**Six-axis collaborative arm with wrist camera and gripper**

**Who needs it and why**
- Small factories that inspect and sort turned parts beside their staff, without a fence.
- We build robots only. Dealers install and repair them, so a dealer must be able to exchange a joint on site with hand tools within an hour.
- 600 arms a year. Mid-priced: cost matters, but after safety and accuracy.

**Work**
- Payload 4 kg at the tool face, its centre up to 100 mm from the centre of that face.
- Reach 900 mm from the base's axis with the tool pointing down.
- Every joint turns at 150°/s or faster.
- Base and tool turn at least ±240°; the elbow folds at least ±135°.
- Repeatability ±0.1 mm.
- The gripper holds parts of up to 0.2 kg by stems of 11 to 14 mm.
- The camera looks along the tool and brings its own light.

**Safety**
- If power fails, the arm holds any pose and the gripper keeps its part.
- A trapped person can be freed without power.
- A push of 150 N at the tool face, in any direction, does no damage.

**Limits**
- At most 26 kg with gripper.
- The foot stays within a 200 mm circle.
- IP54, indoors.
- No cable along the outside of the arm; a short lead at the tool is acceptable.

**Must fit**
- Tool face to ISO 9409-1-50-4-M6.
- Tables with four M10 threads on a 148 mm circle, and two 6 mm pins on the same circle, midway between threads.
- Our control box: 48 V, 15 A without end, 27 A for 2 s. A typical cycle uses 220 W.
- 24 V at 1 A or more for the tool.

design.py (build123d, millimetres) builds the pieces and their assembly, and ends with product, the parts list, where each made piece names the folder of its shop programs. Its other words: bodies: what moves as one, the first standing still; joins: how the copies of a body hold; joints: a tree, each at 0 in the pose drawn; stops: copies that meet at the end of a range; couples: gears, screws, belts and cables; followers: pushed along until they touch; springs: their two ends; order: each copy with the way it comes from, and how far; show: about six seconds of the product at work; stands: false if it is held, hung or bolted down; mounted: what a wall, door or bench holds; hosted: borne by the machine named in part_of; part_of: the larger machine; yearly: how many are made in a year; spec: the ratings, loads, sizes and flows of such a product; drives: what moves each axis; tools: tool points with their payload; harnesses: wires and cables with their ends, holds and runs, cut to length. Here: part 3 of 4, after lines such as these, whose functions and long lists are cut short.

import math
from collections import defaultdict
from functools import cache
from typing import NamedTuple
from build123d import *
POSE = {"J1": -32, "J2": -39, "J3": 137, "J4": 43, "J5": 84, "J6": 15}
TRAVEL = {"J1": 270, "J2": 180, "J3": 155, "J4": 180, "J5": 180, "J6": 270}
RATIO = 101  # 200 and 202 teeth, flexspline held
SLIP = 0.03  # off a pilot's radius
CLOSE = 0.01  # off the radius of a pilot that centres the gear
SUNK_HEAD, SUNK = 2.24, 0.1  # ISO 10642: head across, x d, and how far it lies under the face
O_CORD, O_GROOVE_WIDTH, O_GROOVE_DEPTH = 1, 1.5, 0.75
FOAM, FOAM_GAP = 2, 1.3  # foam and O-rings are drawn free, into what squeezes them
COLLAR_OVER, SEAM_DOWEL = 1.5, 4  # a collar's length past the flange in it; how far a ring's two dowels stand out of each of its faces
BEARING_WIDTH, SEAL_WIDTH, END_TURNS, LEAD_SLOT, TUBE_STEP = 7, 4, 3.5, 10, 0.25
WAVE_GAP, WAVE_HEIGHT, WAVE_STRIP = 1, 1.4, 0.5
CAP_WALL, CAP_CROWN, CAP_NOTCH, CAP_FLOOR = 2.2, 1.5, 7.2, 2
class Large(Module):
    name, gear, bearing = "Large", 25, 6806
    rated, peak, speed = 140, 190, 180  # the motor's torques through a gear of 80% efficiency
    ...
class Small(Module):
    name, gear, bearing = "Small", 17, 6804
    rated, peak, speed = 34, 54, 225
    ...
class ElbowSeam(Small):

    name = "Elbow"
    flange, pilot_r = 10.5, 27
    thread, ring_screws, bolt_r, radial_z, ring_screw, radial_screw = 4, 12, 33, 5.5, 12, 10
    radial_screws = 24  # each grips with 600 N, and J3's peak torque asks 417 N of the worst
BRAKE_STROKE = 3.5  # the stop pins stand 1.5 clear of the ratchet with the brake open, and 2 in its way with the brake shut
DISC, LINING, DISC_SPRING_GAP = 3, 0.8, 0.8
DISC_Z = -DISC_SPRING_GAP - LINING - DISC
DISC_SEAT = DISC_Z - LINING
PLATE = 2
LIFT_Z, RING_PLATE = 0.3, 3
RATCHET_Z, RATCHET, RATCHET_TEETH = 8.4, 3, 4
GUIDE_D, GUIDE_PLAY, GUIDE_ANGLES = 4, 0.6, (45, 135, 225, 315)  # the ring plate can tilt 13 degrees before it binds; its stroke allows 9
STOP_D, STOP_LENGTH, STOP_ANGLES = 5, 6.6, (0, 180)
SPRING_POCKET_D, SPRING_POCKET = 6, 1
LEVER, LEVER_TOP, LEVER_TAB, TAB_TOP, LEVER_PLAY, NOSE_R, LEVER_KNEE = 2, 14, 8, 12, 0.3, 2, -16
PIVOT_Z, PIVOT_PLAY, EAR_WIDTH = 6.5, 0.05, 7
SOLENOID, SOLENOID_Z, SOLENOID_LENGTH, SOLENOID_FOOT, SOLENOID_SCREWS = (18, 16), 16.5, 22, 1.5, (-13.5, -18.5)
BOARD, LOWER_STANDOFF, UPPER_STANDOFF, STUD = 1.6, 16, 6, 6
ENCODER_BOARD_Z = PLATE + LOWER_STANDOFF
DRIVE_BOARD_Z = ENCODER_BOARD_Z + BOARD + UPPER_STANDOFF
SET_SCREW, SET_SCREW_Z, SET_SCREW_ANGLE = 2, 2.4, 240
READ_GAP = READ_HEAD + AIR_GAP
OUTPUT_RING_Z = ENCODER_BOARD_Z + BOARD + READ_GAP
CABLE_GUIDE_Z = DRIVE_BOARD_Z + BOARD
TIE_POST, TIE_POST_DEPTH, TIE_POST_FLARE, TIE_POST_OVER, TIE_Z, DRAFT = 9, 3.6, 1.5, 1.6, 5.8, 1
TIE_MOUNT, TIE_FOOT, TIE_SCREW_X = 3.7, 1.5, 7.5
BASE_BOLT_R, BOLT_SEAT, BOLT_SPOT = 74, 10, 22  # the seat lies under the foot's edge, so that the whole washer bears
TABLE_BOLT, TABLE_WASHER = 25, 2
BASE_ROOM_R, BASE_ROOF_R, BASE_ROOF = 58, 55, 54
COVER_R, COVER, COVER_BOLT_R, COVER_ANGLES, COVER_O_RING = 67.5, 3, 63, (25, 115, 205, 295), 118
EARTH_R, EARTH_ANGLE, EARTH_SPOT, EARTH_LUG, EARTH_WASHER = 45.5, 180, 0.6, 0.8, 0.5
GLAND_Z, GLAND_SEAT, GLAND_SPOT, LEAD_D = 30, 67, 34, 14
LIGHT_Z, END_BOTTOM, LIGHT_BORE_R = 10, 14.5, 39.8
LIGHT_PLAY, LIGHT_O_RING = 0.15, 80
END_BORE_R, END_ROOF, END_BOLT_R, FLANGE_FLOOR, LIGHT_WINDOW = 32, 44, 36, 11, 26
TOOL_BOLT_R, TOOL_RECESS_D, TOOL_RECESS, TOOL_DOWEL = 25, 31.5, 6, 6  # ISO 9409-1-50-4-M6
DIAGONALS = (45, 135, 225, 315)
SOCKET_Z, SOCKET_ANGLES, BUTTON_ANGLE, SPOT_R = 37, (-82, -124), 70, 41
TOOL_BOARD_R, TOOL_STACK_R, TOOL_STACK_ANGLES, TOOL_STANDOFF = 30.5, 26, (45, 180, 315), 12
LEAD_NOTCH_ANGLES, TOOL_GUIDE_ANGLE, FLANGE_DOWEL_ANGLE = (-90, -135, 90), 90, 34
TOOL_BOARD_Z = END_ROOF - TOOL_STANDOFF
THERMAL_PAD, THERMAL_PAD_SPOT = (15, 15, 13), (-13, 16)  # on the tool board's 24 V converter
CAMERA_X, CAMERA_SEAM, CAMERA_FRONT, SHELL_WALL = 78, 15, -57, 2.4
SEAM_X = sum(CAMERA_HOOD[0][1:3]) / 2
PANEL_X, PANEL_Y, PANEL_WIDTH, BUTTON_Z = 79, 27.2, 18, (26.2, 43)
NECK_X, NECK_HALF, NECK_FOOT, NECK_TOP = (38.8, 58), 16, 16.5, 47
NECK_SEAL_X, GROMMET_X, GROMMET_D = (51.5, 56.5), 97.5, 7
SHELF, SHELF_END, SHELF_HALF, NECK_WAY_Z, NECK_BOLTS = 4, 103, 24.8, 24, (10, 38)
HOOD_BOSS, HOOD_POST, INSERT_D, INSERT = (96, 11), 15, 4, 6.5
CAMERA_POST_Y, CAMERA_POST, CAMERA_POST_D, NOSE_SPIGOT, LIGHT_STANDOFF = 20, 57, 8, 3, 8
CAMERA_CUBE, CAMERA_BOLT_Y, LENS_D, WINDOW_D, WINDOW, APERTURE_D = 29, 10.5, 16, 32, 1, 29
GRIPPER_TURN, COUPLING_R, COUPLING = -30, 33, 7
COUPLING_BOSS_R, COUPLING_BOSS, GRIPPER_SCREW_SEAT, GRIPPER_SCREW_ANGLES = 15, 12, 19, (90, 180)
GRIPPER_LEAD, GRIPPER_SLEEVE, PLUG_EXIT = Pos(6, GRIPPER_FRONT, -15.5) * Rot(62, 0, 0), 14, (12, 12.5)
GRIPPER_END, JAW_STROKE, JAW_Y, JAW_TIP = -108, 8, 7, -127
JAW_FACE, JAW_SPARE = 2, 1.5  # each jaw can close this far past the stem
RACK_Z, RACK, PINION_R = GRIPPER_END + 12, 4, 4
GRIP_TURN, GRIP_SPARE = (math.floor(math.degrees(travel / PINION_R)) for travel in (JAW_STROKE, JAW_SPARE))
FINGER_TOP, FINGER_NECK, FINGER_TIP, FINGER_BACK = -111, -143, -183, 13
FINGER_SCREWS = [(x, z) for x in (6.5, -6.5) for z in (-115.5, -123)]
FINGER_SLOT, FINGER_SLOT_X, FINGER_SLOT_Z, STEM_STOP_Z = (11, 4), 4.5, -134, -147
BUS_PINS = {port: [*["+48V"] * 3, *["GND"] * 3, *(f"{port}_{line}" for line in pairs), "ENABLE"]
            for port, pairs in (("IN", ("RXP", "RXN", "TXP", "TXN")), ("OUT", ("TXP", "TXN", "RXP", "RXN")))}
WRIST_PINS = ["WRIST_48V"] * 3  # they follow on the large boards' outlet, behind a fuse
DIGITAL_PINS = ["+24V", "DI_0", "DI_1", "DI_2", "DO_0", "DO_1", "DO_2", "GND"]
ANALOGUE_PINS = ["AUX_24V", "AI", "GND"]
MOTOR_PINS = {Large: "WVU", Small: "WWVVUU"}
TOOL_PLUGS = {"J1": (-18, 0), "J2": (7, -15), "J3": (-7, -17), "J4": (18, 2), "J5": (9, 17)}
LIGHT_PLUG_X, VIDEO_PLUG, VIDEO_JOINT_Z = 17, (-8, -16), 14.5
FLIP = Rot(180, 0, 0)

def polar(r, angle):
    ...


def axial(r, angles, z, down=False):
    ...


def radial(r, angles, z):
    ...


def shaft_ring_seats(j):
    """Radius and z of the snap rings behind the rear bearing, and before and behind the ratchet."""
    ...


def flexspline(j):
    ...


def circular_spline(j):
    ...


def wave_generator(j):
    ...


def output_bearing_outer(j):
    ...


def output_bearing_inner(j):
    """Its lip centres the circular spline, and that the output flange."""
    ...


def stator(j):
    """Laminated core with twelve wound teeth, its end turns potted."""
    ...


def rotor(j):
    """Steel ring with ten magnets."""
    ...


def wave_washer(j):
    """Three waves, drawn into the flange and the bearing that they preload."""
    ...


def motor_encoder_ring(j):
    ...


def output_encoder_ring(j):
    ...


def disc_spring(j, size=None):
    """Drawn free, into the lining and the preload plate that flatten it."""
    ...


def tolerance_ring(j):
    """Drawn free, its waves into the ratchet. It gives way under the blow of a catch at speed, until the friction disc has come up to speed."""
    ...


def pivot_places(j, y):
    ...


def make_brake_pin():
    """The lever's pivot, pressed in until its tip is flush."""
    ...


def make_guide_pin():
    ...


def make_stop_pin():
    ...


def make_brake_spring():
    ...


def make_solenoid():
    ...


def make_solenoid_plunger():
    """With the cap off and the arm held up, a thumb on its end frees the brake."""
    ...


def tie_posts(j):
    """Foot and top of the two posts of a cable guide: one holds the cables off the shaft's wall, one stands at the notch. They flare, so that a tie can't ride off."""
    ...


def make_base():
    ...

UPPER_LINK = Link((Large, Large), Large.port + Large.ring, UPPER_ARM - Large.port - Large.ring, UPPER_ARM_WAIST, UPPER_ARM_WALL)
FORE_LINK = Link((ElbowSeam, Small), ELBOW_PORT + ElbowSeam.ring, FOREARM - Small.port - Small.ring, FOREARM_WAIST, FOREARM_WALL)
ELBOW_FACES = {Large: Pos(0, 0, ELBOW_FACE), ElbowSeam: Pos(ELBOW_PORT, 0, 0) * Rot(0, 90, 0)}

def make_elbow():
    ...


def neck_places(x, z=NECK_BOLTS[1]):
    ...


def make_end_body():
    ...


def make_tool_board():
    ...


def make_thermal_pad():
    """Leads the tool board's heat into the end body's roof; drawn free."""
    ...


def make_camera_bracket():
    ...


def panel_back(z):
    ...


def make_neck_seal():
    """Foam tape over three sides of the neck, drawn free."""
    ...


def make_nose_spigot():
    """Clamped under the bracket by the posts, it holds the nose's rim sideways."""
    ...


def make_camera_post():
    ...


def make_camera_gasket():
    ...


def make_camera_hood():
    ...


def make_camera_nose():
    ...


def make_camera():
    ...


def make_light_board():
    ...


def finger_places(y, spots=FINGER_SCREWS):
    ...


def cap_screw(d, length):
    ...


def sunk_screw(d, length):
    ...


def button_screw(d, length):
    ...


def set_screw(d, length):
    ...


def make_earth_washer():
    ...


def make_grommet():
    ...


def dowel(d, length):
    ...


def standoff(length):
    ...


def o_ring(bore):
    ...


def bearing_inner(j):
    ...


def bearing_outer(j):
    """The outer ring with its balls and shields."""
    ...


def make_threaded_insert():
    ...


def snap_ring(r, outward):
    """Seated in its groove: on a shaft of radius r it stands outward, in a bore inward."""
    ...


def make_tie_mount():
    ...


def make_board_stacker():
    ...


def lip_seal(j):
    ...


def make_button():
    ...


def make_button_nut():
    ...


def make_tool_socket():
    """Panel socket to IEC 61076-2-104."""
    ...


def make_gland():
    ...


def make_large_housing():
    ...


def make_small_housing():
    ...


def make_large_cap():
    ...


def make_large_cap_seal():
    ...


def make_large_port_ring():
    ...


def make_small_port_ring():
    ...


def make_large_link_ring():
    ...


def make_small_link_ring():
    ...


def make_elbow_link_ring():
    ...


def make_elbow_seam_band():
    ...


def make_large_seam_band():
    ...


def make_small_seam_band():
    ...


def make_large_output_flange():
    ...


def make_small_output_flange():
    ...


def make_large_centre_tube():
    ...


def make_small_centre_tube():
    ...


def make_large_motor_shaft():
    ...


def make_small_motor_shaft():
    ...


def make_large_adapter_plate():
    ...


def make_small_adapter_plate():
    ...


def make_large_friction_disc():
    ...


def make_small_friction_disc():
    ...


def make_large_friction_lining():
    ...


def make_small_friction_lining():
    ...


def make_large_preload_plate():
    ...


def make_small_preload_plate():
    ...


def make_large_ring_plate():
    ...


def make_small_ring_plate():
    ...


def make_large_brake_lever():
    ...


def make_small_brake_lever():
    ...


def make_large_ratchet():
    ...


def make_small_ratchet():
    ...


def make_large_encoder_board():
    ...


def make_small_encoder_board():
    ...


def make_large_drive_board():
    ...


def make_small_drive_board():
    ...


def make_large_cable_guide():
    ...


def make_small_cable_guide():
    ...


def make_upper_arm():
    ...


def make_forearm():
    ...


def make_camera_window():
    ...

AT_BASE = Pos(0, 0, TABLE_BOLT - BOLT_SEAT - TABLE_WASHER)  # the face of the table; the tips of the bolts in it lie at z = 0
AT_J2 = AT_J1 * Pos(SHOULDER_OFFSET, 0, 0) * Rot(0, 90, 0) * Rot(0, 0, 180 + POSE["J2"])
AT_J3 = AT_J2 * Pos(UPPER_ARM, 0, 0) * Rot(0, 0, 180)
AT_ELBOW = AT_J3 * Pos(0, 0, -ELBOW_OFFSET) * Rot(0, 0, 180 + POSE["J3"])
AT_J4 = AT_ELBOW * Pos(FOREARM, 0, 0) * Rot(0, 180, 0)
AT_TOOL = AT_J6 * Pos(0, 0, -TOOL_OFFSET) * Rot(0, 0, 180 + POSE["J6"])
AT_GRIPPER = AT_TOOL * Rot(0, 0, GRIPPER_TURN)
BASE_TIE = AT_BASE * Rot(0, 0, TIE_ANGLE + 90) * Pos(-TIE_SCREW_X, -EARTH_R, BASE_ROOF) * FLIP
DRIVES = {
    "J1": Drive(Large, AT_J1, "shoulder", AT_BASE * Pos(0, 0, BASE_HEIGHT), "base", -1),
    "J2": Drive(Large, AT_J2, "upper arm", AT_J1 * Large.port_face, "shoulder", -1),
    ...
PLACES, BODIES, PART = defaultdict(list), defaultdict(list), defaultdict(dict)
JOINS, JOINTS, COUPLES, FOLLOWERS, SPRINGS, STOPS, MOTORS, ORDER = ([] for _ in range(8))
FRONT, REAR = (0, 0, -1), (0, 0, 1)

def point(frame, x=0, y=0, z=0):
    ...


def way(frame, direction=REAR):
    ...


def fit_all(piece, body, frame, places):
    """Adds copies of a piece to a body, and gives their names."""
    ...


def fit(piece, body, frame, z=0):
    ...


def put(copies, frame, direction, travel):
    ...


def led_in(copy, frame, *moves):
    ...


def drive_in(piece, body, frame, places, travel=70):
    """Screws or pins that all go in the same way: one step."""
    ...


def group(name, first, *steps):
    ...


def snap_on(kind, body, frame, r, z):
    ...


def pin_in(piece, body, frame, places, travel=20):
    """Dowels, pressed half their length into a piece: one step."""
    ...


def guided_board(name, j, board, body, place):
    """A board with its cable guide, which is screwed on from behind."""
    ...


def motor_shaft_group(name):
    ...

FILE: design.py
def brake_group(name):
    """Drawn open. Without current, springs lift two opposed stop pins into the ratchet, which then drags the friction disc round between its linings."""
    j, at, case = DRIVES[name][:3]
    deck, slip, lift, rock = at * Pos(0, 0, j.deck), f"{name} brake disc", f"{name} brake ring", f"{name} brake lever"
    disc, spring = fit(f"{j.name} friction disc", slip, deck, DISC_Z), fit("Soft disc spring" if name == "J3" else f"{j.name} disc spring", case, deck, -DISC_SPRING_GAP)
    lining = fit(f"{j.name} friction lining", case, deck, DISC_Z + DISC)
    plate, ring, lever = fit(f"{j.name} preload plate", case, deck), fit(f"{j.name} ring plate", lift, deck, LIFT_Z), fit(f"{j.name} brake lever", rock, deck)
    coils = fit_all("Brake spring", slip, deck, axial(j.pin_r, GUIDE_ANGLES, DISC_Z + DISC))
    guides = fit_all("Guide pin", slip, deck, axial(j.pin_r, GUIDE_ANGLES, LIFT_Z + RING_PLATE + BRAKE_STROKE))
    pivots = fit_all("Brake pin", case, deck, pivot_places(j, j.lever_y + LEVER + LEVER_PLAY))
    stops = fit_all("Stop pin", lift, deck, axial(j.pin_r, STOP_ANGLES, LIFT_Z, down=True))
    JOINS.extend([*([pin, ring, "press"] for pin in stops), *([pin, disc, "press"] for pin in guides), *([pin, plate, "press"] for pin in pivots)])
    swing = math.degrees(math.atan(BRAKE_STROKE / -j.pivot_x))
    JOINTS.extend([{"name": rock, "type": "hinge", "on": case, "moves": rock, "at": point(deck, j.pivot_x, 0, PIVOT_Z), "axis": way(deck, (0, -1, 0)), "range": [0, round(swing, 2)]},
                   {"name": slip, "type": "hinge", "on": case, "moves": slip, "at": point(deck, z=DISC_Z + DISC / 2), "axis": way(deck), "holds_by": [lining, disc]},
                   {"name": lift, "type": "slide", "on": slip, "moves": lift, "at": point(deck, z=LIFT_Z), "axis": way(deck), "range": [0, BRAKE_STROKE]}])
    STOPS.extend([{"joint": lift, "at": 0, "between": [ring, plate]}, {"joint": lift, "at": BRAKE_STROKE, "between": [ring, guides[0]]}])
    SPRINGS.extend({"copy": coil, "from": [slip, point(deck, *polar(j.pin_r, a), DISC_Z + DISC)], "to": [lift, point(deck, *polar(j.pin_r, a), LIFT_Z + SPRING_POCKET)]} for coil, a in zip(coils, GUIDE_ANGLES))
    PART[name].update(lever=lever, ring=ring)
    catch = group(f"{name} catch", ring, put(stops, deck, FRONT, 10))
    return group(f"{name} brake", disc, *(put(copies, deck, REAR, 25) for copies in (lining, spring, plate, coils, catch, guides, lever)),
                 put(pivots[0], deck, (0, 1, 0), 15), put(pivots[1], deck, (0, -1, 0), 15))


def ring_set(piece, body, place, seat_r, side):
    """The steps that slide an encoder ring on and tighten its set screw."""
    return [put(fit(piece, body, place), place, side, 70),
            drive_in(f"Set screw M{SET_SCREW}x{SET_SCREW}", body, place, radial(seat_r + SET_SCREW, [0], SET_SCREW_Z), 60)]


def joint_module(name):
    """One joint, built aside from its housing to its boards. Tolerance ring and ratchet are pressed on while the motor shaft's front end
    stands on an anvil; only then does the output flange cover that end."""
    j, at, case, face, output, sense = DRIVES[name]
    out, deck, spin, release = face * Pos(0, 0, j.output), at * Pos(0, 0, j.deck), f"{name} rotor", f"{name} brake release"
    parent, child = (case, output)[::sense]
    JOINTS.append({"name": name, "type": "hinge", "on": parent, "moves": child, "at": point(at, z=(j.race_front + j.race_back) / 2), "axis": way(at),
                   "range": [-TRAVEL[name] - POSE[name], TRAVEL[name] - POSE[name]]})
    shell, coil, flex, outer = (fit(f"{j.name} {piece}", case, at) for piece in ("housing", "stator", "flexspline", "output bearing outer ring"))
    inner, spline, flange, tube = (fit(f"{j.name} {piece}", output, out) for piece in ("output bearing inner ring", "circular spline", "output flange", "centre tube"))
    ring = fit(f"O-ring {j.front_o_ring}", output, out, j.flange_back - O_GROOVE_DEPTH / 2)
    shaft, brake = motor_shaft_group(name), brake_group(name)
    hub = group(f"{name} output", flange, put(tube, at, REAR, 20), put([ring, fit(f"{j.name} wave washer", output, out, j.front_bearing - WAVE_GAP)], at, REAR, 120))
    clutch, wheel = (fit(f"{j.name} {piece}", spin, deck, RATCHET_Z) for piece in ("tolerance ring", "ratchet"))
    before, behind = (snap_on("Shaft", spin, at, *seat) for seat in shaft_ring_seats(j)[1:])
    motor_ring = ring_set(f"{j.name} motor encoder ring", spin, deck * Rot(0, 0, SET_SCREW_ANGLE) * Pos(0, 0, ENCODER_BOARD_Z - READ_GAP) * FLIP, j.tail_r - SLIP, FRONT)
    output_ring = ring_set(f"{j.name} output encoder ring", output, deck * Rot(0, 0, SET_SCREW_ANGLE) * Pos(0, 0, OUTPUT_RING_Z), j.tube_r - TUBE_STEP - CLOSE, REAR)
    solenoid = [fit(piece, body, deck * Pos(0, j.solenoid_y)) for piece, body in (("Solenoid", case), ("Solenoid plunger", release))]
    reader, board = fit(f"{j.name} encoder board", case, deck, ENCODER_BOARD_Z), fit(f"{j.name} drive board", case, deck, DRIVE_BOARD_Z)
    stacker = fit("Board stacker", case, deck * Pos(*j.stacker), ENCODER_BOARD_Z + BOARD)
    stack = lambda piece, z: drive_in(piece, case, deck, axial(j.stack_r, j.stack_angles, z))
    posts = drive_in(f"Standoff {j.post}", case, deck, axial(j.post_r, j.post_angles, 0))
    part, driver = PART[name], guided_board(name, j, board, case, deck * Pos(0, 0, CABLE_GUIDE_Z))
    part.update(stator=coil, solenoid=solenoid[0], posts=posts["put"])
    JOINS.extend([[coil, shell, "glue"], [tube, flange, "press"], [clutch, part["shaft"], "press"], [wheel, clutch, "press"]])
    JOINS.extend([stacker, side, "solder"] for side in (reader, board))
    JOINTS.append({"name": release, "type": "slide", "on": case, "moves": release, "at": point(deck, 0, j.solenoid_y, SOLENOID_Z), "axis": way(at), "range": [0, BRAKE_STROKE]})
    COUPLES.append({"follows": spin, "drive": name, "ratio": sense * RATIO, "between": [part["cam"], spline], "unit": True})
    FOLLOWERS.extend([{"joint": f"{name} brake lever", "between": [part["lever"], solenoid[1]], "toward": 1}, {"joint": f"{name} brake ring", "between": [part["ring"], part["lever"]], "toward": 1}])
    MOTORS.extend([{"joint": name, "by": [coil, part["rotor"]], "rated": j.rated, "peak": j.peak, "speed": j.speed, "brake": True},
                   {"joint": release, "by": solenoid, "rated": 6, "peak": 12, "speed": 100}])  # it only pushes: 6 N as it starts, 12 N when home
    return group(
        name, shell, put(coil, at, FRONT, 90), put(shaft, at, FRONT, 110), put([flex, outer, inner, spline], at, FRONT, 60),
        drive_in(f"Cap screw M{j.thread}x{j.reducer_screw}", case, at, axial(j.reducer_bolt_r, j.reducer_angles, j.race_front, down=True)),
        put(fit(f"{j.name} friction lining", case, deck, DISC_SEAT), at, REAR, 70), put(brake, at, REAR, 70), stack(f"Standoff {LOWER_STANDOFF}", PLATE),
        before, put(clutch, at, REAR, 70), put(wheel, at, REAR, 70), behind, put(hub, at, FRONT, 120),
        drive_in(f"Cap screw M{j.thread}x{j.output_screw}", output, out, axial(j.output_bolt_r, j.output_angles, j.flange_front + j.thread + 0.4, down=True)),
        *motor_ring, put(solenoid, at, REAR, 70),
        drive_in("Cap screw M2.5x6", case, deck, [Pos(x, j.solenoid_y, SOLENOID_FOOT) for x in SOLENOID_SCREWS]),
        put(reader, at, REAR, 60), *output_ring, put(stacker, at, REAR, 60), stack(f"Standoff {UPPER_STANDOFF}", ENCODER_BOARD_Z + BOARD),
        put(driver, at, REAR, 60), stack("Cap screw M3x5", DRIVE_BOARD_Z + BOARD), posts)


def ring_on(j, kind, body, face):
    """The steps that dowel and screw a ring onto a port face."""
    pins = fit_all(f"Dowel {j.dowel_d}x{j.ring + 2 * SEAM_DOWEL}", body, face, axial(j.dowel_r, j.dowel_angles, -SEAM_DOWEL))
    ring = fit(f"{j.name} {kind} ring", body, face)
    JOINS.extend([pin, ring, "press"] for pin in pins)
    return [put(ring, face, REAR, 30), put(pins, face, REAR, 40), drive_in(f"Sunk screw M{j.thread}x{j.ring_screw}", body, face, axial(j.bolt_r, j.axial_angles, j.ring - SUNK))]


def close_seam(j, body, face):
    """The steps that screw a collar to what stands in it, and cover the screws."""
    screws = [drive_in(f"Sunk screw M{j.thread}x{j.radial_screw}", body, face, [place], 25) for place in radial(j.collar_r - SUNK, j.radial_angles, j.ring + j.radial_z)]
    return [*screws, {"put": [fit(f"{j.name} seam band", body, face, j.ring)], "in_place": "opened"}]


def ringed_module(name, kind):
    j, at, case = DRIVES[name][:3]
    module = joint_module(name)
    ORDER[-1]["steps"] += ring_on(j, kind, case, at * j.port_face)
    return module


def arm():
    """Base, joints and links, from the table outward."""
    base, gland = fit("Base", "base", AT_BASE), radial(GLAND_SEAT, [0], GLAND_Z)
    earth = AT_BASE * axial(EARTH_R, [EARTH_ANGLE], BASE_ROOF + EARTH_SPOT, down=True)[0]
    PART["base"]["mount"] = mount = fit("Tie mount", "base", BASE_TIE)
    foot = [{"put": [base]}, drive_in("Gland", "base", AT_BASE, gland), put([mount, fit("Earth washer", "base", earth)], earth, REAR, 70), put(fit("Cap screw M4x8", "base", earth, EARTH_WASHER + EARTH_LUG), earth, REAR, 70),
            drive_in("Button screw M3x8", "base", BASE_TIE, [Pos(TIE_SCREW_X, 0, TIE_FOOT)]), *ring_on(Large, "port", "base", DRIVES["J1"].face)]
    j1, j2, j3, j4, j5, j6 = (ringed_module(name, kind) for name, kind in zip(DRIVES, ("port", "link", "link", "link", "port", "port")))
    elbow_port = AT_ELBOW * ELBOW_FACES[ElbowSeam]
    elbow = group("elbow", fit("Elbow", "forearm", AT_ELBOW), *ring_on(Large, "port", "forearm", DRIVES["J3"].face), *ring_on(ElbowSeam, "link", "forearm", elbow_port))
    end = end_module()
    ORDER.extend(foot)
    PART["base"]["fixed"] = ORDER[-1]["put"][0]
    for what, j, body, face, side in (
        (j1, Large, "base", DRIVES["J1"].face, REAR),
        (j2, Large, "shoulder", DRIVES["J2"].face, REAR),
        (fit("Upper arm", "upper arm", AT_J2 * Rot(0, 90, 0)), Large, "upper arm", AT_J2 * Large.port_face, REAR),
        (j3, Large, "upper arm", AT_J3 * Large.port_face, FRONT),
        (elbow, Large, "forearm", DRIVES["J3"].face, FRONT),
        (fit("Forearm", "forearm", AT_ELBOW * Rot(0, 90, 0)), ElbowSeam, "forearm", elbow_port, REAR),
        (j4, Small, "forearm", AT_J4 * Small.port_face, FRONT),
        (j5, Small, "wrist 1", DRIVES["J4"].face, FRONT),
        (j6, Small, "wrist 2", DRIVES["J5"].face, FRONT),
        (end, Small, "end module", DRIVES["J6"].face, FRONT),
    ):
        ORDER.extend([put(what, face, side, 30), *close_seam(j, body, face)])
        PART[what.lstrip("@")]["fixed"] = ORDER[-1]["put"][0]


def end_module():
    body, at = "end module", AT_TOOL
    shell, place = fit("End body", body, at), at * Pos(0, 0, TOOL_BOARD_Z) * FLIP
    board = guided_board(body, Small, fit("Tool board", body, place), body, place * Pos(0, 0, BOARD) * Rot(0, 0, -TOOL_GUIDE_ANGLE))
    pad = fit("Thermal pad", body, at * Pos(*THERMAL_PAD_SPOT, END_ROOF) * FLIP)
    JOINS.append([pad, shell, "glue"])
    return group(
        body, shell, *ring_on(Small, "port", body, DRIVES["J6"].face),
        *(drive_in(piece, body, at, radial(SPOT_R, [a], SOCKET_Z), 20) for piece, a in zip(("Digital socket", "Analogue socket", "Button"), (*SOCKET_ANGLES, BUTTON_ANGLE))),
        drive_in(f"Standoff {TOOL_STANDOFF}", body, at, axial(TOOL_STACK_R, TOOL_STACK_ANGLES, END_ROOF, down=True)),
        put(pad, at, FRONT, 40), put(board, at, FRONT, 40),
        drive_in("Cap screw M3x5", body, at, axial(TOOL_STACK_R, TOOL_STACK_ANGLES, TOOL_BOARD_Z - BOARD, down=True)))


BUTTON_PLACES = [Pos(PANEL_X, side * PANEL_Y, z) * Rot(-90 * side, 0, 0) for side in (1, -1) for z in BUTTON_Z[::-1]]
LIGHT_BOARD_Z = CAMERA_SEAM - NOSE_SPIGOT - CAMERA_POST


def camera():
    body, at = "end module", AT_TOOL
    pair = lambda x, y, z, turn=FLIP: [Pos(x, side * y, z) * turn for side in (1, -1)]
    hood, nose, window = fit("Camera hood", body, at), fit("Camera nose", body, at), fit("Camera window", body, at * Pos(CAMERA_X, 0), CAMERA_FRONT)
    buttons = []
    for place in BUTTON_PLACES:
        nut = fit("Button nut", body, at * place * Pos(0, 0, panel_back(place.position.Z + 6) - PANEL_Y) * FLIP)
        buttons += [drive_in("Button", body, at, [place], 15), led_in(nut, at, (0, -math.copysign(9, place.position.Y), 0), (0, 0, -45))]
    bracket, tape = fit("Camera bracket", body, at), fit("Neck seal", body, at)
    gasket = fit("Camera gasket", body, at * Pos(SEAM_X, 0), CAMERA_SEAM - (FOAM + FOAM_GAP) / 2)
    JOINS.extend([[window, nose, "glue"], [gasket, nose, "glue"], [tape, bracket, "glue"]])
    bosses = pair(*HOOD_BOSS, CAMERA_SEAM + SHELF + HOOD_POST)
    inserts = fit_all("Threaded insert", body, at, [boss * FLIP for boss in bosses])
    JOINS.extend([insert, hood, "press"] for insert in inserts)  # knurled and melted in
    nose = group("camera nose", nose, put(gasket, at, REAR, 10), put(window, at, FRONT, 10))
    hood = group("camera hood", hood, *buttons, put(inserts, at, FRONT, 40), drive_in(f"Standoff {HOOD_POST}", body, at, bosses))
    camera = fit("Camera", body, at * Pos(CAMERA_X, 0), CAMERA_SEAM)
    camera = group("camera with dowels", camera, pin_in(camera, body, at * Pos(CAMERA_X, 0), axial(CAMERA_BOLT_Y, (0, 180), CAMERA_SEAM)))
    ORDER.extend([
        pin_in("End body-1", body, at, neck_places(NECK_X[0], NECK_WAY_Z)), put(bracket, at, (1, 0, 0), 20), drive_in("Cap screw M4x20", body, at, neck_places(NECK_X[1] - 6)),
        put(tape, at, REAR, 40), put(fit("Grommet", body, at * Pos(GROMMET_X, 0), CAMERA_SEAM), at, REAR, 15),
        put(camera, at, FRONT, 20), drive_in("Cap screw M3x8", body, at, pair(CAMERA_X, CAMERA_BOLT_Y, CAMERA_SEAM + SHELF, Location())),
        put(fit("Nose spigot", body, at, CAMERA_SEAM - NOSE_SPIGOT), at, FRONT, 75), put(fit_all("Camera post", body, at, pair(CAMERA_X, CAMERA_POST_Y, LIGHT_BOARD_Z, Location())), at, FRONT, 70),
        drive_in("Sunk screw M4x16", body, at, pair(CAMERA_X, CAMERA_POST_Y, CAMERA_SEAM + SHELF - SUNK, Location())),
        put(fit("Light board", body, at * Pos(CAMERA_X, 0, LIGHT_BOARD_Z) * FLIP), at, FRONT, 20),
        drive_in(f"Standoff {LIGHT_STANDOFF}", body, at, pair(CAMERA_X, CAMERA_POST_Y, LIGHT_BOARD_Z - BOARD)),
        put(hood, at, REAR, 45), drive_in("Cap screw M3x8", body, at, pair(*HOOD_BOSS, CAMERA_SEAM), 20),
        put(nose, at, FRONT, 80), drive_in("Button screw M3x8", body, at, pair(CAMERA_X, CAMERA_POST_Y, CAMERA_FRONT))])


def covers():
    for j, at, case, *_ in DRIVES.values():
        ORDER.extend([put(fit(f"{j.name} cap seal", case, at), at, REAR, 80), put(fit(f"{j.name} cap", case, at), at, REAR, 70),
                      drive_in("Cap screw M3x8", case, at, axial(j.post_r, j.post_angles, j.deck + j.post + CAP_FLOOR), 20)])
    body, at, seal = "end module", AT_TOOL, f"O-ring {LIGHT_O_RING}"
    ORDER.extend([
        pin_in("End body-1", body, at, axial(END_BOLT_R, [FLANGE_DOWEL_ANGLE], END_BOTTOM, down=True)),
        *(put(fit(piece, body, at, z), at, FRONT, 80) for piece, z in ((seal, END_BOTTOM - O_GROOVE_DEPTH / 2), ("Light ring", 0), (seal, LIGHT_Z + O_GROOVE_DEPTH / 2), ("Tool flange", 0))),
        drive_in("Cap screw M4x16", body, at, axial(END_BOLT_R, DIAGONALS, 4.5, down=True)),
        put(fit(f"O-ring {COVER_O_RING}", "base", AT_BASE, 0.2 + COVER + O_GROOVE_DEPTH / 2), AT_BASE, FRONT, 20),
        put(fit("Base cover", "base", AT_BASE, 0.2), AT_BASE, FRONT, 20), drive_in("Sunk screw M3x8", "base", AT_BASE, axial(COVER_BOLT_R, COVER_ANGLES, 0.2 + SUNK, down=True)),
        *(led_in(fit(piece, "base", AT_BASE * Pos(*polar(BASE_BOLT_R, a)), z), Rot(0, 0, a), (0, 0, 30), (120, 0, 0))
          for a in DIAGONALS for piece, z in (("Table washer", BOLT_SEAT), ("Table bolt", BOLT_SEAT + TABLE_WASHER)))])


def gripper():
    body, at, jaws = "end module", AT_GRIPPER, {"front jaw": AT_GRIPPER * Rot(0, 0, 180), "rear jaw": AT_GRIPPER}
    coupling, pin = fit("Gripper coupling", body, AT_TOOL), fit("Dowel 6x12", body, AT_TOOL * Pos(TOOL_BOLT_R, 0), -6)
    unit = [fit("Gripper", body, at), *(fit(jaw.capitalize(), jaw, frame) for jaw, frame in jaws.items()), fit("Jaw pinion", "jaw pinion", at)]
    ORDER.extend([put(coupling, at, FRONT, 70), put(pin, at, FRONT, 70), drive_in("Sunk screw M6x16", body, AT_TOOL, axial(TOOL_BOLT_R, DIAGONALS, SUNK - COUPLING, down=True)),
                  put(unit, at, FRONT, 70), *(drive_in("Cap screw M4x12", body, at, [place], 20) for place in radial(GRIPPER_SCREW_SEAT, GRIPPER_SCREW_ANGLES, -COUPLING - COUPLING_BOSS / 2))])
    for jaw, frame in jaws.items():
        ORDER.extend([put(fit("Finger", jaw, frame), frame, (0, 1, 0), 30), drive_in("Button screw M3x10", jaw, frame, finger_places(FINGER_BACK, [*FINGER_SCREWS, (0, STEM_STOP_Z)]), 20)])
        JOINTS.append({"name": jaw, "type": "slide", "on": body, "moves": jaw, "at": point(frame, 0, JAW_Y / 2, GRIPPER_END + 8), "axis": way(frame, (0, 1, 0)), "range": [-JAW_SPARE, JAW_STROKE]})
    plug, blind = (drive_in(piece, body, AT_TOOL, [place], 20) for piece, place in (("Tool plug", PLUG_PLACE), ("Socket cap", radial(SPOT_R, SOCKET_ANGLES[1:], SOCKET_Z)[0])))
    ORDER.extend([plug, blind, put(fit("Workpiece", body, at), at, FRONT, 50)])
    JOINS.append([pin, coupling, "press"])
    JOINS.extend([["Tool plug-1", "Digital socket-1", "press"], ["Socket cap-1", "Analogue socket-1", "press"]])  # held by their M8 coupling threads
    JOINTS.append({"name": "grip", "type": "hinge", "on": body, "moves": "jaw pinion", "at": point(at, z=RACK_Z + RACK), "axis": way(at), "range": [-GRIP_SPARE, GRIP_TURN]})
    COUPLES.extend({"follows": jaw, "drive": "grip", "ratio": math.radians(PINION_R), "between": [rack, unit[-1]], "unit": True} for jaw, rack in zip(jaws, unit[1:]))
    MOTORS.append({"joint": "grip", "by": [unit[0], unit[-1]], "rated": 0.64, "peak": 0.96, "speed": 640, "brake": True})  # 80 N at each jaw, which its brake keeps without current


PLUG_PLACE = radial(SPOT_R, SOCKET_ANGLES[:1], SOCKET_Z)[0]
arm()
camera()
covers()
gripper()


# +48 V   15 A without end and 27 A for 2 s (4.6 A in a typical cycle), from the control box, whose breaker has these ratings; the controller plans its moves to stay within them.
#         Base lead, its plug in the base, then from board to board on three contacts a pole, J1 (in) and J2 (out) of each drive board, where a suppressor clips its spikes;
#         the wrist and the tool hang on an 8 A fuse on the elbow's board. Braking energy goes back to the box
# +12 V   0.3 A, made on each drive board behind a 1 A fuse, which guards the brake too: gate drivers, and through the stacker the encoder board, which makes 5 V for its two heads
# +3.3 V  0.25 A, made on each drive board and on the tool board: controller and bus chip, which makes its own 1.2 V
# +24 V   1.7 A, made on the tool board behind a 2 A fuse: status ring; digital socket (J2, 1.5 A) through an electronic breaker; analogue socket (J3) and ring light (J4) through a 0.35 A resetting fuse
# Camera: its serial link (GMSL2, 3 Gbit/s) and 24 V, 0.07 A share one 50 ohm coax from the control box: an element of its own in the base lead, an SMA pair in the base, then a length
#         in each section of the bus, joined by sleeved U.FL pairs. The screen is the return; it runs through every plug's shell to the camera and is earthed in the box.
#         With 3 m of lead it loses 1.5% of the supply, and about 15 dB at 1.5 GHz of the 19 dB that the link allows.
# Motors: the three-phase bridge of their own drive board, J3: large 11.2 A rated and 15.4 A peak, small 3.6 and 5.6 A on two contacts a phase.
# Brakes: its low-side switch, J4, which pulls the 24 V coil in at 48 V and then chops it to a steady 0.14 A, read on a shunt, whether the coil is cold or hot:
#         8.4 N against 4.9 N of springs and weight. They close when the current fails, and the drive stops the motor if it sees the current fall.
# Buttons: inputs of the tool board, J4 and J5. The stop button, on the control box's stick, drops the ENABLE line: the motors stop the arm, the brakes close,
#         and then the box's 48 V contactors open (stop category 1).
# Encoders: single-turn. Each drive and the box both store which turn a joint is on; if they or the angles disagree at the start, the arm must be homed by hand.
HARNESSES = []
SIGNAL, BRAKE_AMPS = "AWG28 PTFE flex", 0.14
# A bus pair is two AWG30 alloy cores with a 0.07 wall, 100 ohm, with no jacket: at 0.9 across it bears 2000 degrees a metre each way; J6 asks 1960, J4 and J5 1740, J1 1240.
# In the JST PHD contacts its conductors are folded back, which doubles their section.
DATA_PAIR = {"kind": "2x0.05 twisted pair thin-wall PTFE robot cable", "d": 0.9}
# The coax is of the kind made for hinges and gimbals, with a stranded alloy core and a spiral screen; the fine one is ordered for 3600 degrees a metre each way.
COAX, FINE_COAX = ({"kind": f"50 ohm micro coax {d}, spiral screen, torsion-rated robot cable", "d": d} for d in (1.13, 0.48))
FREE_LENGTH = {  # of each run of a harness
    "Base lead": [82, 30, 37, 100, 43], "Bus to J1": [90, 218, 60, 80, 25], "Bus to J2": [95, 195, 60, 25, 25], "Bus to J3": [95, 430, 60, 25, 25], "Bus to J4": [55, 590, 34, 25, 18],
    "Bus to J5": [32, 160, 34, 18, 18], "Bus to J6": [32, 160, 34, 18, 18], "Bus to tool": [32, 138, 28, 18, 18], "Camera line": [95],
    "Large motor": [90], "Large brake": [27], "Small motor": [65], "Small brake": [24],
    "Digital socket": [45], "Analogue socket": [60], "Free button": [55], "Camera": [62, 15, 103, 33, 29, 33, 29], "Gripper cable": [140],
}


def points(frame, *spots):
    return [point(frame, *spot) for spot in spots]


def socket(board, ref, **more):
    return {"board": board, "ref": ref, **more}


def terminal(copy, by, frame, at, out, row=(0, 1, 0), **more):
    return {"on": copy, "by": by, "at": point(frame, *at), "out": way(frame, out), "row": way(frame, row), **more}


def harness(name, after, ends, runs, kind="", **more):
    """Runs are (from, points, to), and further words if they have any."""
    runs = [{"via": [a, length, *via, b], **dict(*words)} for (a, via, b, *words), length in zip(runs, FREE_LENGTH[kind or name])]
    HARNESSES.append({"name": name, "after": after, "ends": ends, "runs": runs, **more})


def through_tube(name):
    """From the cable guide down the hollow shaft."""
    j, at = DRIVES[name][:2]
    return points(at, *((0, 0, z) for z in (j.deck + 10, -20, j.tube_front + 2)))


def through_port(name):
    """From the cable guide down past the boards, into the side port."""
    j, at = DRIVES[name][:2]
    return points(at, (j.cable_notch + 6, 1, j.deck + 12), (j.pocket[0] + 4, 1, j.deck - 1), (j.port - j.nose - 4, 0, 1))


def crossings():
    """The way from each joint to the next: a tie, points, and a tie."""
    link = lambda frame, tube: points(frame, (tube.start, 0, 0), (tube.end, 0, 0))
    return {
        "J1": (("base", "mount"), points(AT_BASE, (24, -32, BASE_ROOF - 12), (10, -10, BASE_ROOF - 10)) + through_tube("J1")[::-1], ("J1", "shaft")),
        "J2": (("J1", "port"), through_port("J1") + through_tube("J2")[::-1], ("J2", "shaft")),
        "J3": (("J2", "port"), through_port("J2") + link(AT_J2, UPPER_LINK) + through_port("J3")[::-1], ("J3", "port")),
        "J4": (("J3", "shaft"), through_tube("J3") + points(AT_ELBOW, (4, 0, 28), (35, 0, 3)) + link(AT_ELBOW, FORE_LINK) + through_port("J4")[::-1], ("J4", "port")),
        "J5": (("J4", "shaft"), through_tube("J4") + through_port("J5")[::-1], ("J5", "port")),
        "J6": (("J5", "shaft"), through_tube("J5") + through_port("J6")[::-1], ("J6", "port")),
        "tool": (("J6", "shaft"), through_tube("J6"), ("end module", "shaft")),
    }


def tie(name, post, off):
    """On the mount in the base, or on a post of a cable guide under an open cap; off is the radius of what it holds."""
    part = PART[name]
    if post == "mount":
        return {"tie": part["mount"], "after": part["fixed"], "at": point(BASE_TIE, 0, 0, TIE_MOUNT + off), "along": way(BASE_TIE, (1, 0, 0))}
    j, place = part["guide_size"], part["guide_place"]
    spot = (0, tie_posts(j)[0][1][3] + off) if post == "shaft" else (j.cable_notch + off, 0)
    return {"tie": part["guide"], "after": part["fixed"], "at": point(place, *spot, TIE_Z), "along": way(place)}


def arch(name, *ends):
    """A point over a board, midway between two of its plugs or posts."""
    j, place = PART[name]["guide_size"], PART[name]["guide_place"]
    a, b = (Vector({"shaft": (0, 3 - j.tube_bore_r), "port": (j.cable_notch + 2, 0)}.get(end, end)) for end in ends)
    return points(place, ((a + b).X / 2, (a + b).Y / 2, j.top - j.deck - CABLE_GUIDE_Z - 6))


def bus_wires(a, b, nets, size, amps, feed=(1, 2, 3)):
    """Three wires a pole and ENABLE, and the two twisted pairs of the bus; feed names the pins at a that give the 48 V."""
    pins = [*feed, *range(4, 12)]
    wires = [[nets[k], f"{a}.{pins[k]}", f"{b}.{k + 1}", f"{size} PTFE flex {'red' if k < 3 else 'black'}", round(amps / 3, 2)] for k in range(6)]
    pairs = [{**DATA_PAIR, "from": a, "to": b, "cores": [[nets[k], str(k + 1), str(k + 1), colour, 0.02] for k, colour in pair]}
             for pair in (((6, "yellow"), (7, "orange")), ((8, "white"), (9, "blue")))]
    return [*wires, ["ENABLE", f"{a}.11", f"{b}.11", f"{SIGNAL} violet", 0.02]], pairs


def bus():
    """A section, with its length of the camera's coax, is threaded through its hollow shaft on the bench, where its housing at that end goes on. Its tail is led through the next port
    or link as the arm is put together, and is tied and plugged under the open cap. Its loose wires take a joint's twist between two ties. A joint comes off with its section in it."""
    sections = ["Base lead", *(f"Bus to {name}" for name in crossings()), "Camera line"]
    for k, ((name, (a, via, b)), amps) in enumerate(zip(crossings().items(), (15, 15, 15, 8, 8, 5, 1)), 1):
        here, there, wrist = PART[a[0]], PART[b[0]], name == "J4"
        size, radius = ("AWG18", 2.9) if there["guide_size"] is Large else ("AWG22", 2.3)
        ends = {"in": socket(there["board"], "J1", keyed="label", after=there["fixed"], fitted_in_place=b[1] == "shaft"), "video in": video_plug(*b, f"{sections[k + 1]}.video out")}
        if name == "J1":
            ends["out"], nets, leaves = inline("Micro-Fit 2x6", (0, 0), -1, "Base lead.out"), BUS_PINS["IN"], points(AT_BASE, (-35, -20, GLAND_Z + 6))
            ends["video out"], coax_leaves = inline("SMA", VIDEO_PLUG, -1, "Base lead.video"), points(AT_BASE, (-32, -32, GLAND_Z + 8))
        else:
            ends["out"], leaves = socket(here["board"], "J2", keyed="label", fitted_in_place=a[1] == "shaft"), arch(*a, here["guide_size"].bus_out)
            ends["video out"], coax_leaves = video_plug(*a, f"{sections[k - 1]}.video in"), []
            nets = [p if p == q else f"{p}>{q}" for p, q in zip(WRIST_PINS + BUS_PINS["OUT"][3:] if wrist else BUS_PINS["OUT"], BUS_PINS["IN"])]
        enters = points(AT_TOOL, (TOOL_PLUGS["J1"][0] / 2, 0, FLANGE_FLOOR + 4)) if name == "tool" else arch(*b, there["guide_size"].bus_in)
        wires, pairs = bus_wires("out", "in", nets, size, amps, (12, 13, 14) if wrist else (1, 2, 3))
        runs = [("out", leaves, "near"), ("near", via, "far", {"cover": "braid"} if name in ("J3", "J4") else {}), ("far", enters, "in"), ("video out", coax_leaves, "near"), ("far", [], "video in")]
        harness(sections[k], here["fixed"], ends, runs, holds={"near": tie(*a, radius), "far": tie(*b, radius)}, wires=wires,
                cables=[*pairs, video(COAX if name in ("J3", "J4") else FINE_COAX, "video out", "video in")])


def inline(kind, spot, side, mate):
    """One of a pair of plugs that lie in the base."""
    return {"by": kind, "at": point(AT_BASE, *spot, GLAND_Z), "out": [side, 0, 0], "row": [0, 1, 0], "mates": mate, "fitted_in_place": side > 0}


def video(coax, a, b, first=1):
    """The core goes to a plug's pin, 1, and the screen to its shell, 2."""
    return {**coax, "from": a, "to": b, "cores": [["VIDEO", str(first), "1", "white", 0.07], ["VIDEO_SCREEN", str(first + 1), "2", "grey", 0.07]]}

def base_lead():
    gland, earth = GLAND_SEAT + 6, (*polar(EARTH_R, EARTH_ANGLE), BASE_ROOF + EARTH_SPOT - EARTH_WASHER)
    ends = {"box": {"by": "open", "at": point(AT_BASE, 150, 0, LEAD_D / 2), "out": way(Rot(0, 35, 0), (-1, 0, 0))},
            "strip": {"by": "strip", "at": point(AT_BASE, GLAND_SEAT - 24, 0, GLAND_Z), "along": [-1, 0, 0]},
            "out": inline("Micro-Fit 2x6", (0, 0), 1, "Bus to J1.out"), "video": inline("SMA", VIDEO_PLUG, 1, "Bus to J1.video out"),
            "earth": terminal("Cap screw M4x8-1", "ring M4", AT_BASE, earth, (1, 1, 0), FRONT)}
    wires, pairs = bus_wires("strip", "out", BUS_PINS["IN"], "AWG18", 15)
    wires.append(["PE", "strip.12", "earth.1", "AWG14 PTFE flex green-yellow", 0])
    coax = video({"kind": "50 ohm coax RG316", "d": 2.5}, "strip", "video", 13)
    cores = [[net, *[start.split(".")[1]] * 2, f"{wire.split()[-1]} {wire.split()[0]}", amps] for net, start, _, wire, amps in wires]
    cores += [[net, pin, pin, f"{colour} AWG30", amps] for pair in pairs for net, pin, _, colour, amps in pair["cores"]]
    cores += [[net, pin, pin, f"{colour} AWG26", amps] for net, pin, _, colour, amps in coax["cores"]]
    kind = "14x1 screened hybrid robot cable, cores 7 to 10 as two screened twisted pairs, 13 and 14 as a 50 ohm coax RG316"  # its screens are earthed in the box
    harness("Base lead", PART["base"]["fixed"], ends,
            [("box", [], "gland"), ("gland", [], "strip"), ("strip", [], "out"), ("strip", points(AT_BASE, (15, 18, GLAND_Z + 6), (-18, 21, BASE_ROOF - 4)), "earth"), ("strip", [], "video")],
            holds={"gland": {"by": "Gland-1", "at": point(AT_BASE, gland, 0, GLAND_Z), "along": [1, 0, 0]}}, wires=wires,
            cables=[{"kind": kind, "d": LEAD_D, "from": "box", "to": "strip", "cores": cores}, *pairs, coax])


def video_plug(name, post, mate):
    """One of the pair of coax plugs that lie over a cable guide, between its two ties; its cable comes from the tie on post."""
    part, side = PART[name], 1 if post == "port" else -1
    place = part["guide_place"]
    return {"by": "U.FL", "body": part["body"], "at": point(place, part["guide_size"].cable_notch / 2 + 1, 0, VIDEO_JOINT_Z), "out": way(place, (0, side, 0)),
            "exit": way(place, (side, 0, 0)), "mates": mate, "after": part["fixed"]}


def camera_line():
    """The last length of coax, from the end module to the camera."""
    ends = {"video out": video_plug("end module", "port", "Bus to tool.video in"),
            "camera": terminal("Camera-1", "U.FL", AT_TOOL, (CAMERA_X + 3.5, 0, CAMERA_SEAM), REAR, exit=way(AT_TOOL, (-1, 0, 0)), after="Camera-1")}
    via = points(AT_TOOL, (22, 12, FLANGE_FLOOR + 6), (END_BORE_R, 2, NECK_WAY_Z), (NECK_X[1], 2, NECK_WAY_Z), (CAMERA_X - 8, 1, CAMERA_SEAM + SHELF + 2))
    harness("Camera line", PART["end module"]["fixed"], ends, [("video out", via, "camera")], cables=[video(FINE_COAX, "video out", "camera")])


def joint_leads(name):
    j, at = DRIVES[name][:2]
    part, (x, y), arch = PART[name], j.lead_slot, j.deck + DRIVE_BOARD_Z + (29 if j is Large else 15)
    size, amps, pitch = ("AWG16 PTFE", 11.2, 2.2) if j is Large else ("AWG22 PTFE", 1.8, 1.25)
    colours = {"U": "red", "V": "white", "W": "black"}
    ends = {"motor": terminal(part["stator"], "lead", at, (x, y, j.stator_back), REAR, pitch=pitch), "board": socket(part["board"], "J3", fitted_in_place=True)}
    via = points(at, (x + 2, y, j.deck + 6), (x + 3, y, j.deck + DRIVE_BOARD_Z + 4), ((x + j.motor_plug[0]) / 2, (y + j.motor_plug[1]) / 2, arch))
    harness(f"{name} motor", part["posts"][0], ends, [("motor", via, "board")], f"{j.name} motor",
            wires=[[phase, f"motor.{k + 1}", f"board.{k + 1}", f"{size} {colours[phase]}", amps] for k, phase in enumerate(MOTOR_PINS[j])])
    top = j.deck + SOLENOID_Z + SOLENOID_LENGTH
    ends = {"coil": terminal(part["solenoid"], "lead", at, (-SOLENOID[0] / 2, j.solenoid_y - 2, top - 1.5), (-1, 0, 0), pitch=1.2), "board": socket(part["board"], "J4")}
    via = points(at, (-SOLENOID[0], (j.brake_plug[1] + j.solenoid_y) / 2, top))
    harness(f"{name} brake", part["posts"][0], ends, [("coil", via, "board")], f"{j.name} brake",
            wires=[[net, f"coil.{k + 1}", f"board.{k + 1}", f"{SIGNAL} {colour}", BRAKE_AMPS] for k, (net, colour) in enumerate((("FUSED", "red"), ("BRAKE", "blue")))])


def tool_leads():
    at, board, low = AT_TOOL, "Tool board-1", FLANGE_FLOOR + 5
    colours = ("brown", "red", "orange", "yellow", "green", "blue", "violet", "black")
    units = (("Digital socket", "Digital socket-1", "J2", DIGITAL_PINS), ("Analogue socket", "Analogue socket-1", "J3", ANALOGUE_PINS), ("Free button", "Button-1", "J5", ["FREE", "GND"]))
    for (name, copy, ref, nets), angle, notch in zip(units, (*SOCKET_ANGLES, BUTTON_ANGLE), LEAD_NOTCH_ANGLES):
        side = at * Rot(0, 0, angle)
        ends = {"unit": terminal(copy, "lead", side, (END_BORE_R, 0, SOCKET_Z), (-1, 0, 0), pitch=0.9), "board": socket(board, ref, fitted_in_place=True)}
        harness(name, PART["end module"]["fixed"], ends, [("unit", points(at * Rot(0, 0, notch), (27.5, 0, TOOL_BOARD_Z), (28.5, 0, low + 7), (23, 0, low)), "board")],
                wires=[[net, f"unit.{k + 1}", f"board.{k + 1}", f"AWG26 PTFE flex {'black' if net == 'GND' else colours[k]}", 1.5 if ref == "J2" and net in ("+24V", "GND") else 0.05] for k, net in enumerate(nets)])

    ends = {"board": socket(board, "J4", fitted_in_place=True), "light": socket("Light board-1", "J1")}
    holds = {"fork": {"at": point(at, NECK_X[1] + 7, 0, NECK_WAY_Z), "along": way(at, (1, 0, 0))}, "keys": {"at": point(at, PANEL_X - 5, 0, sum(BUTTON_Z) / 2), "along": way(at, (1, 0, 1))}}
    runs = [("board", points(at, (19, 1, low), (27, 0, NECK_WAY_Z - 2), (NECK_X[0], 0, NECK_WAY_Z)), "fork"), ("fork", [], "keys"),
            ("fork", points(at, (CAMERA_X + 8, 0, NECK_WAY_Z + 4), (GROMMET_X, 0, CAMERA_SEAM + SHELF), (GROMMET_X, 0, -15)), "light", {"cover": "sleeve"})]
    wires = [[net, f"board.{k}", f"light.{k}", f"{SIGNAL} {colour}", 0.05] for k, (net, colour) in enumerate((("AUX_24V>+24V", "brown"), ("LIGHT", "yellow"), ("GND", "black")), 1)]
    for k, place in enumerate(BUTTON_PLACES, 1):
        ends[f"key{k}"] = terminal(f"Button-{k + 1}", "solder", at * place, (0, 0, -9), FRONT, (1, 0, 0), pitch=3)
        runs.append(("keys", points(at, (PANEL_X + 5, math.copysign(4, place.position.Y), place.position.Z + 3)), f"key{k}"))
        wires += [[f"KEY_{k}", f"board.{k + 3}", f"key{k}.1", f"{SIGNAL} grey", 0.01], ["GND", f"key{k - 1}.2" if k > 1 else "board.8", f"key{k}.2", f"{SIGNAL} black", 0.01]]
    harness("Camera", f"Standoff {LIGHT_STANDOFF}-1", ends, runs, holds=holds, wires=wires)

    ends = {"plug": terminal("Digital socket-1", "M8 8", at * PLUG_PLACE, (0, -PLUG_EXIT[0], PLUG_EXIT[1]), REAR, (1, 0, 0), drawn="Tool plug-1", exit=way(at * PLUG_PLACE, (0, -1, 0))),
            "gripper": terminal("Gripper-1", "mould", AT_GRIPPER * GRIPPER_LEAD, (0, 0, GRIPPER_SLEEVE), REAR)}
    harness("Gripper cable", "Tool plug-1", ends, [("plug", points(at, (-30, -56, 37), (-50, -64, 34), (-51, -80, 25), (-36, -80, 17), (-20, -64, 5)), "gripper")],
            cables=[{"kind": "8x0.14 flexible cable", "d": 4, "from": "plug", "to": "gripper", "amps": 0.8}])


base_lead()
bus()
camera_line()
for joint in DRIVES:
    joint_leads(joint)
tool_leads()
SHOW = [
    {"move": {"J1": 20, "J2": 15, "J3": -25, "J4": 30, "J5": -25}, "seconds": 1.3},
    {"move": {"J6": -270}, "seconds": 1.9},
    {"move": {"J1": -50, "J2": 40, "J3": -45, "J4": -41, "J5": 6, "J6": 0}, "seconds": 1.9},
    {"move": {"J2": 43, "J3": -30, "J4": -23}, "seconds": 0.7},
    {"move": {"grip": GRIP_TURN}, "seconds": 0.3},
    {"move": {"grip": 0}, "seconds": 0.3},
    {"move": dict.fromkeys(DRIVES, 0), "seconds": 1.3},
]


def copies(piece, shape):
    return [place * shape for place in PLACES[piece]]


if __name__ == "__main__":
    assembly = Compound(children=[
        *copies("Base", make_base()),  # Base
        *copies("Tie mount", make_tie_mount()),  # Tie mount
        *copies("Gland", make_gland()),  # Gland
        *copies("Earth washer", make_earth_washer()),  # Earth washer
        *copies("Cap screw M4x8", cap_screw(4, 8)),  # Cap screw M4x8
        *copies("Dowel 3x8", dowel(3, 8)),  # Dowel 3x8
        *copies("Dowel 3x12", dowel(3, 12)),  # Dowel 3x12
        *copies("Dowel 4x16", dowel(4, 16)),  # Dowel 4x16
        *copies("Large port ring", make_large_port_ring()),  # Large port ring
        *copies("Sunk screw M4x16", sunk_screw(4, 16)),  # Sunk screw M4x16
        *copies("Large housing", make_large_housing()),  # Large housing
        *copies("Large stator", stator(Large)),  # Large stator
        *copies("Large flexspline", flexspline(Large)),  # Large flexspline
        *copies("Large output bearing outer ring", output_bearing_outer(Large)),  # Large output bearing outer ring
        *copies("Large output bearing inner ring", output_bearing_inner(Large)),  # Large output bearing inner ring
        *copies("Large circular spline", circular_spline(Large)),  # Large circular spline
        *copies("Large output flange", make_large_output_flange()),  # Large output flange
        *copies("Large centre tube", make_large_centre_tube()),  # Large centre tube
        *copies("O-ring 67", o_ring(67)),  # O-ring 67
        *copies("Large motor shaft", make_large_motor_shaft()),  # Large motor shaft
        *copies("Large rotor", rotor(Large)),  # Large rotor
        *copies("Large wave generator", wave_generator(Large)),  # Large wave generator
        *copies("Large bearing inner ring", bearing_inner(Large)),  # Large bearing inner ring
        *copies("Large bearing outer ring", bearing_outer(Large)),  # Large bearing outer ring
        *copies("Large adapter plate", make_large_adapter_plate()),  # Large adapter plate
        *copies("Large lip seal", lip_seal(Large)),  # Large lip seal
        *copies("O-ring 90", o_ring(90)),  # O-ring 90
        *copies("Large friction disc", make_large_friction_disc()),  # Large friction disc
        *copies("Large disc spring", disc_spring(Large)),  # Large disc spring
        *copies("Soft disc spring", disc_spring(Large, Large.soft_spring)),  # Soft disc spring
        *copies("Large preload plate", make_large_preload_plate()),  # Large preload plate
        *copies("Large ring plate", make_large_ring_plate()),  # Large ring plate
        *copies("Large brake lever", make_large_brake_lever()),  # Large brake lever
        *copies("Brake spring", make_brake_spring()),  # Brake spring
        *copies("Brake pin", make_brake_pin()),  # Brake pin
        *copies("Guide pin", make_guide_pin()),  # Guide pin
        *copies("Stop pin", make_stop_pin()),  # Stop pin
        *copies("Large wave washer", wave_washer(Large)),  # Large wave washer
        *copies("Large ratchet", make_large_ratchet()),  # Large ratchet
        *copies("Large motor encoder ring", motor_encoder_ring(Large)),  # Large motor encoder ring
        *copies("Set screw M2x2", set_screw(2, 2)),  # Set screw M2x2
        *copies("Large output encoder ring", output_encoder_ring(Large)),  # Large output encoder ring
        *copies("Solenoid", make_solenoid()),  # Solenoid
        *copies("Solenoid plunger", make_solenoid_plunger()),  # Solenoid plunger
        *copies("Large encoder board", make_large_encoder_board()),  # Large encoder board
        *copies("Large drive board", make_large_drive_board()),  # Large drive board
        *copies("Board stacker", make_board_stacker()),  # Board stacker
        *copies("Standoff 55", standoff(55)),  # Standoff 55
        *copies("Cap screw M4x40", cap_screw(4, 40)),  # Cap screw M4x40
        *copies("Cap screw M4x25", cap_screw(4, 25)),  # Cap screw M4x25
        *copies("Standoff 16", standoff(16)),  # Standoff 16
        *copies("Standoff 15", standoff(15)),  # Standoff 15
        *copies("Cap screw M2.5x6", cap_screw(2.5, 6)),  # Cap screw M2.5x6
        *copies("Standoff 6", standoff(6)),  # Standoff 6
        *copies("Cap screw M3x5", cap_screw(3, 5)),  # Cap screw M3x5
        *copies("Large link ring", make_large_link_ring()),  # Large link ring
        *copies("Small housing", make_small_housing()),  # Small housing
        *copies("Small stator", stator(Small)),  # Small stator
        *copies("Small flexspline", flexspline(Small)),  # Small flexspline
        *copies("Small output bearing outer ring", output_bearing_outer(Small)),  # Small output bearing outer ring
        *copies("Small output bearing inner ring", output_bearing_inner(Small)),  # Small output bearing inner ring
        *copies("Small circular spline", circular_spline(Small)),  # Small circular spline
        *copies("Small output flange", make_small_output_flange()),  # Small output flange
        *copies("Small centre tube", make_small_centre_tube()),  # Small centre tube
        *copies("O-ring 46", o_ring(46)),  # O-ring 46
        *copies("Small motor shaft", make_small_motor_shaft()),  # Small motor shaft
        *copies("Small rotor", rotor(Small)),  # Small rotor
        *copies("Small wave generator", wave_generator(Small)),  # Small wave generator
        *copies("Small bearing inner ring", bearing_inner(Small)),  # Small bearing inner ring
        *copies("Small bearing outer ring", bearing_outer(Small)),  # Small bearing outer ring
        *copies("Small adapter plate", make_small_adapter_plate()),  # Small adapter plate
        *copies("Small lip seal", lip_seal(Small)),  # Small lip seal
        *copies("O-ring 65", o_ring(65)),  # O-ring 65
        *copies("Small friction disc", make_small_friction_disc()),  # Small friction disc
        *copies("Small disc spring", disc_spring(Small)),  # Small disc spring
        *copies("Small preload plate", make_small_preload_plate()),  # Small preload plate
        *copies("Small ring plate", make_small_ring_plate()),  # Small ring plate
        *copies("Small brake lever", make_small_brake_lever()),  # Small brake lever
        *copies("Small wave washer", wave_washer(Small)),  # Small wave washer
        *copies("Small ratchet", make_small_ratchet()),  # Small ratchet
        *copies("Small motor encoder ring", motor_encoder_ring(Small)),  # Small motor encoder ring
        *copies("Small output encoder ring", output_encoder_ring(Small)),  # Small output encoder ring
        *copies("Small encoder board", make_small_encoder_board()),  # Small encoder board
        *copies("Small drive board", make_small_drive_board()),  # Small drive board
        *copies("Large friction lining", make_large_friction_lining()),  # Large friction lining
        *copies("Large tolerance ring", tolerance_ring(Large)),  # Large tolerance ring
        *copies("Large cable guide", make_large_cable_guide()),  # Large cable guide
        *copies("Small friction lining", make_small_friction_lining()),  # Small friction lining
        *copies("Small tolerance ring", tolerance_ring(Small)),  # Small tolerance ring
        *copies("Small cable guide", make_small_cable_guide()),  # Small cable guide
        *copies("Shaft snap ring 30", snap_ring(Large.journal_r, 1)),  # Shaft snap ring 30
        *copies("Shaft snap ring 28", snap_ring(Large.tail_r, 1)),  # Shaft snap ring 28
        *copies("Bore snap ring 42", snap_ring(Large.bearing_r, -1)),  # Bore snap ring 42
        *copies("Shaft snap ring 20", snap_ring(Small.journal_r, 1)),  # Shaft snap ring 20
        *copies("Shaft snap ring 18", snap_ring(Small.tail_r, 1)),  # Shaft snap ring 18
        *copies("Bore snap ring 32", snap_ring(Small.bearing_r, -1)),  # Bore snap ring 32
        *copies("Standoff 40", standoff(40)),  # Standoff 40
        *copies("Cap screw M3x30", cap_screw(3, 30)),  # Cap screw M3x30
        *copies("Cap screw M3x16", cap_screw(3, 16)),  # Cap screw M3x16
        *copies("Small link ring", make_small_link_ring()),  # Small link ring
        *copies("Sunk screw M3x10", sunk_screw(3, 10)),  # Sunk screw M3x10
        *copies("Small port ring", make_small_port_ring()),  # Small port ring
        *copies("Elbow", make_elbow()),  # Elbow
        *copies("Elbow link ring", make_elbow_link_ring()),  # Elbow link ring
        *copies("Elbow seam band", make_elbow_seam_band()),  # Elbow seam band
        *copies("Sunk screw M4x12", sunk_screw(4, 12)),  # Sunk screw M4x12
        *copies("End body", make_end_body()),  # End body
        *copies("Digital socket", make_tool_socket()),  # Digital socket
        *copies("Analogue socket", make_tool_socket()),  # Analogue socket
        *copies("Button", make_button()),  # Button
        *copies("Standoff 12", standoff(12)),  # Standoff 12
        *copies("Tool board", make_tool_board()),  # Tool board
        *copies("Thermal pad", make_thermal_pad()),  # Thermal pad
        *copies("Upper arm", make_upper_arm()),  # Upper arm
        *copies("Forearm", make_forearm()),  # Forearm
        *copies("Sunk screw M4x10", sunk_screw(4, 10)),  # Sunk screw M4x10
        *copies("Large seam band", make_large_seam_band()),  # Large seam band
        *copies("Sunk screw M3x8", sunk_screw(3, 8)),  # Sunk screw M3x8
        *copies("Small seam band", make_small_seam_band()),  # Small seam band
        *copies("Camera hood", make_camera_hood()),  # Camera hood
        *copies("Camera nose", make_camera_nose()),  # Camera nose
        *copies("Camera window", make_camera_window()),  # Camera window
        *copies("Button nut", make_button_nut()),  # Button nut
        *copies("Camera bracket", make_camera_bracket()),  # Camera bracket
        *copies("Neck seal", make_neck_seal()),  # Neck seal
        *copies("Camera gasket", make_camera_gasket()),  # Camera gasket
        *copies("Threaded insert", make_threaded_insert()),  # Threaded insert
        *copies("Cap screw M4x20", cap_screw(4, 20)),  # Cap screw M4x20
        *copies("Grommet", make_grommet()),  # Grommet
        *copies("Camera", make_camera()),  # Camera
        *copies("Cap screw M3x8", cap_screw(3, 8)),  # Cap screw M3x8
        *copies("Nose spigot", make_nose_spigot()),  # Nose spigot
        *copies("Camera post", make_camera_post()),  # Camera post
        *copies("Light board", make_light_board()),  # Light board
        *copies("Standoff 8", standoff(8)),  # Standoff 8
        *copies("Button screw M3x8", button_screw(3, 8)),  # Button screw M3x8
        *copies("Large cap seal", make_large_cap_seal()),  # Large cap seal
        *copies("Large cap", make_large_cap()),  # Large cap
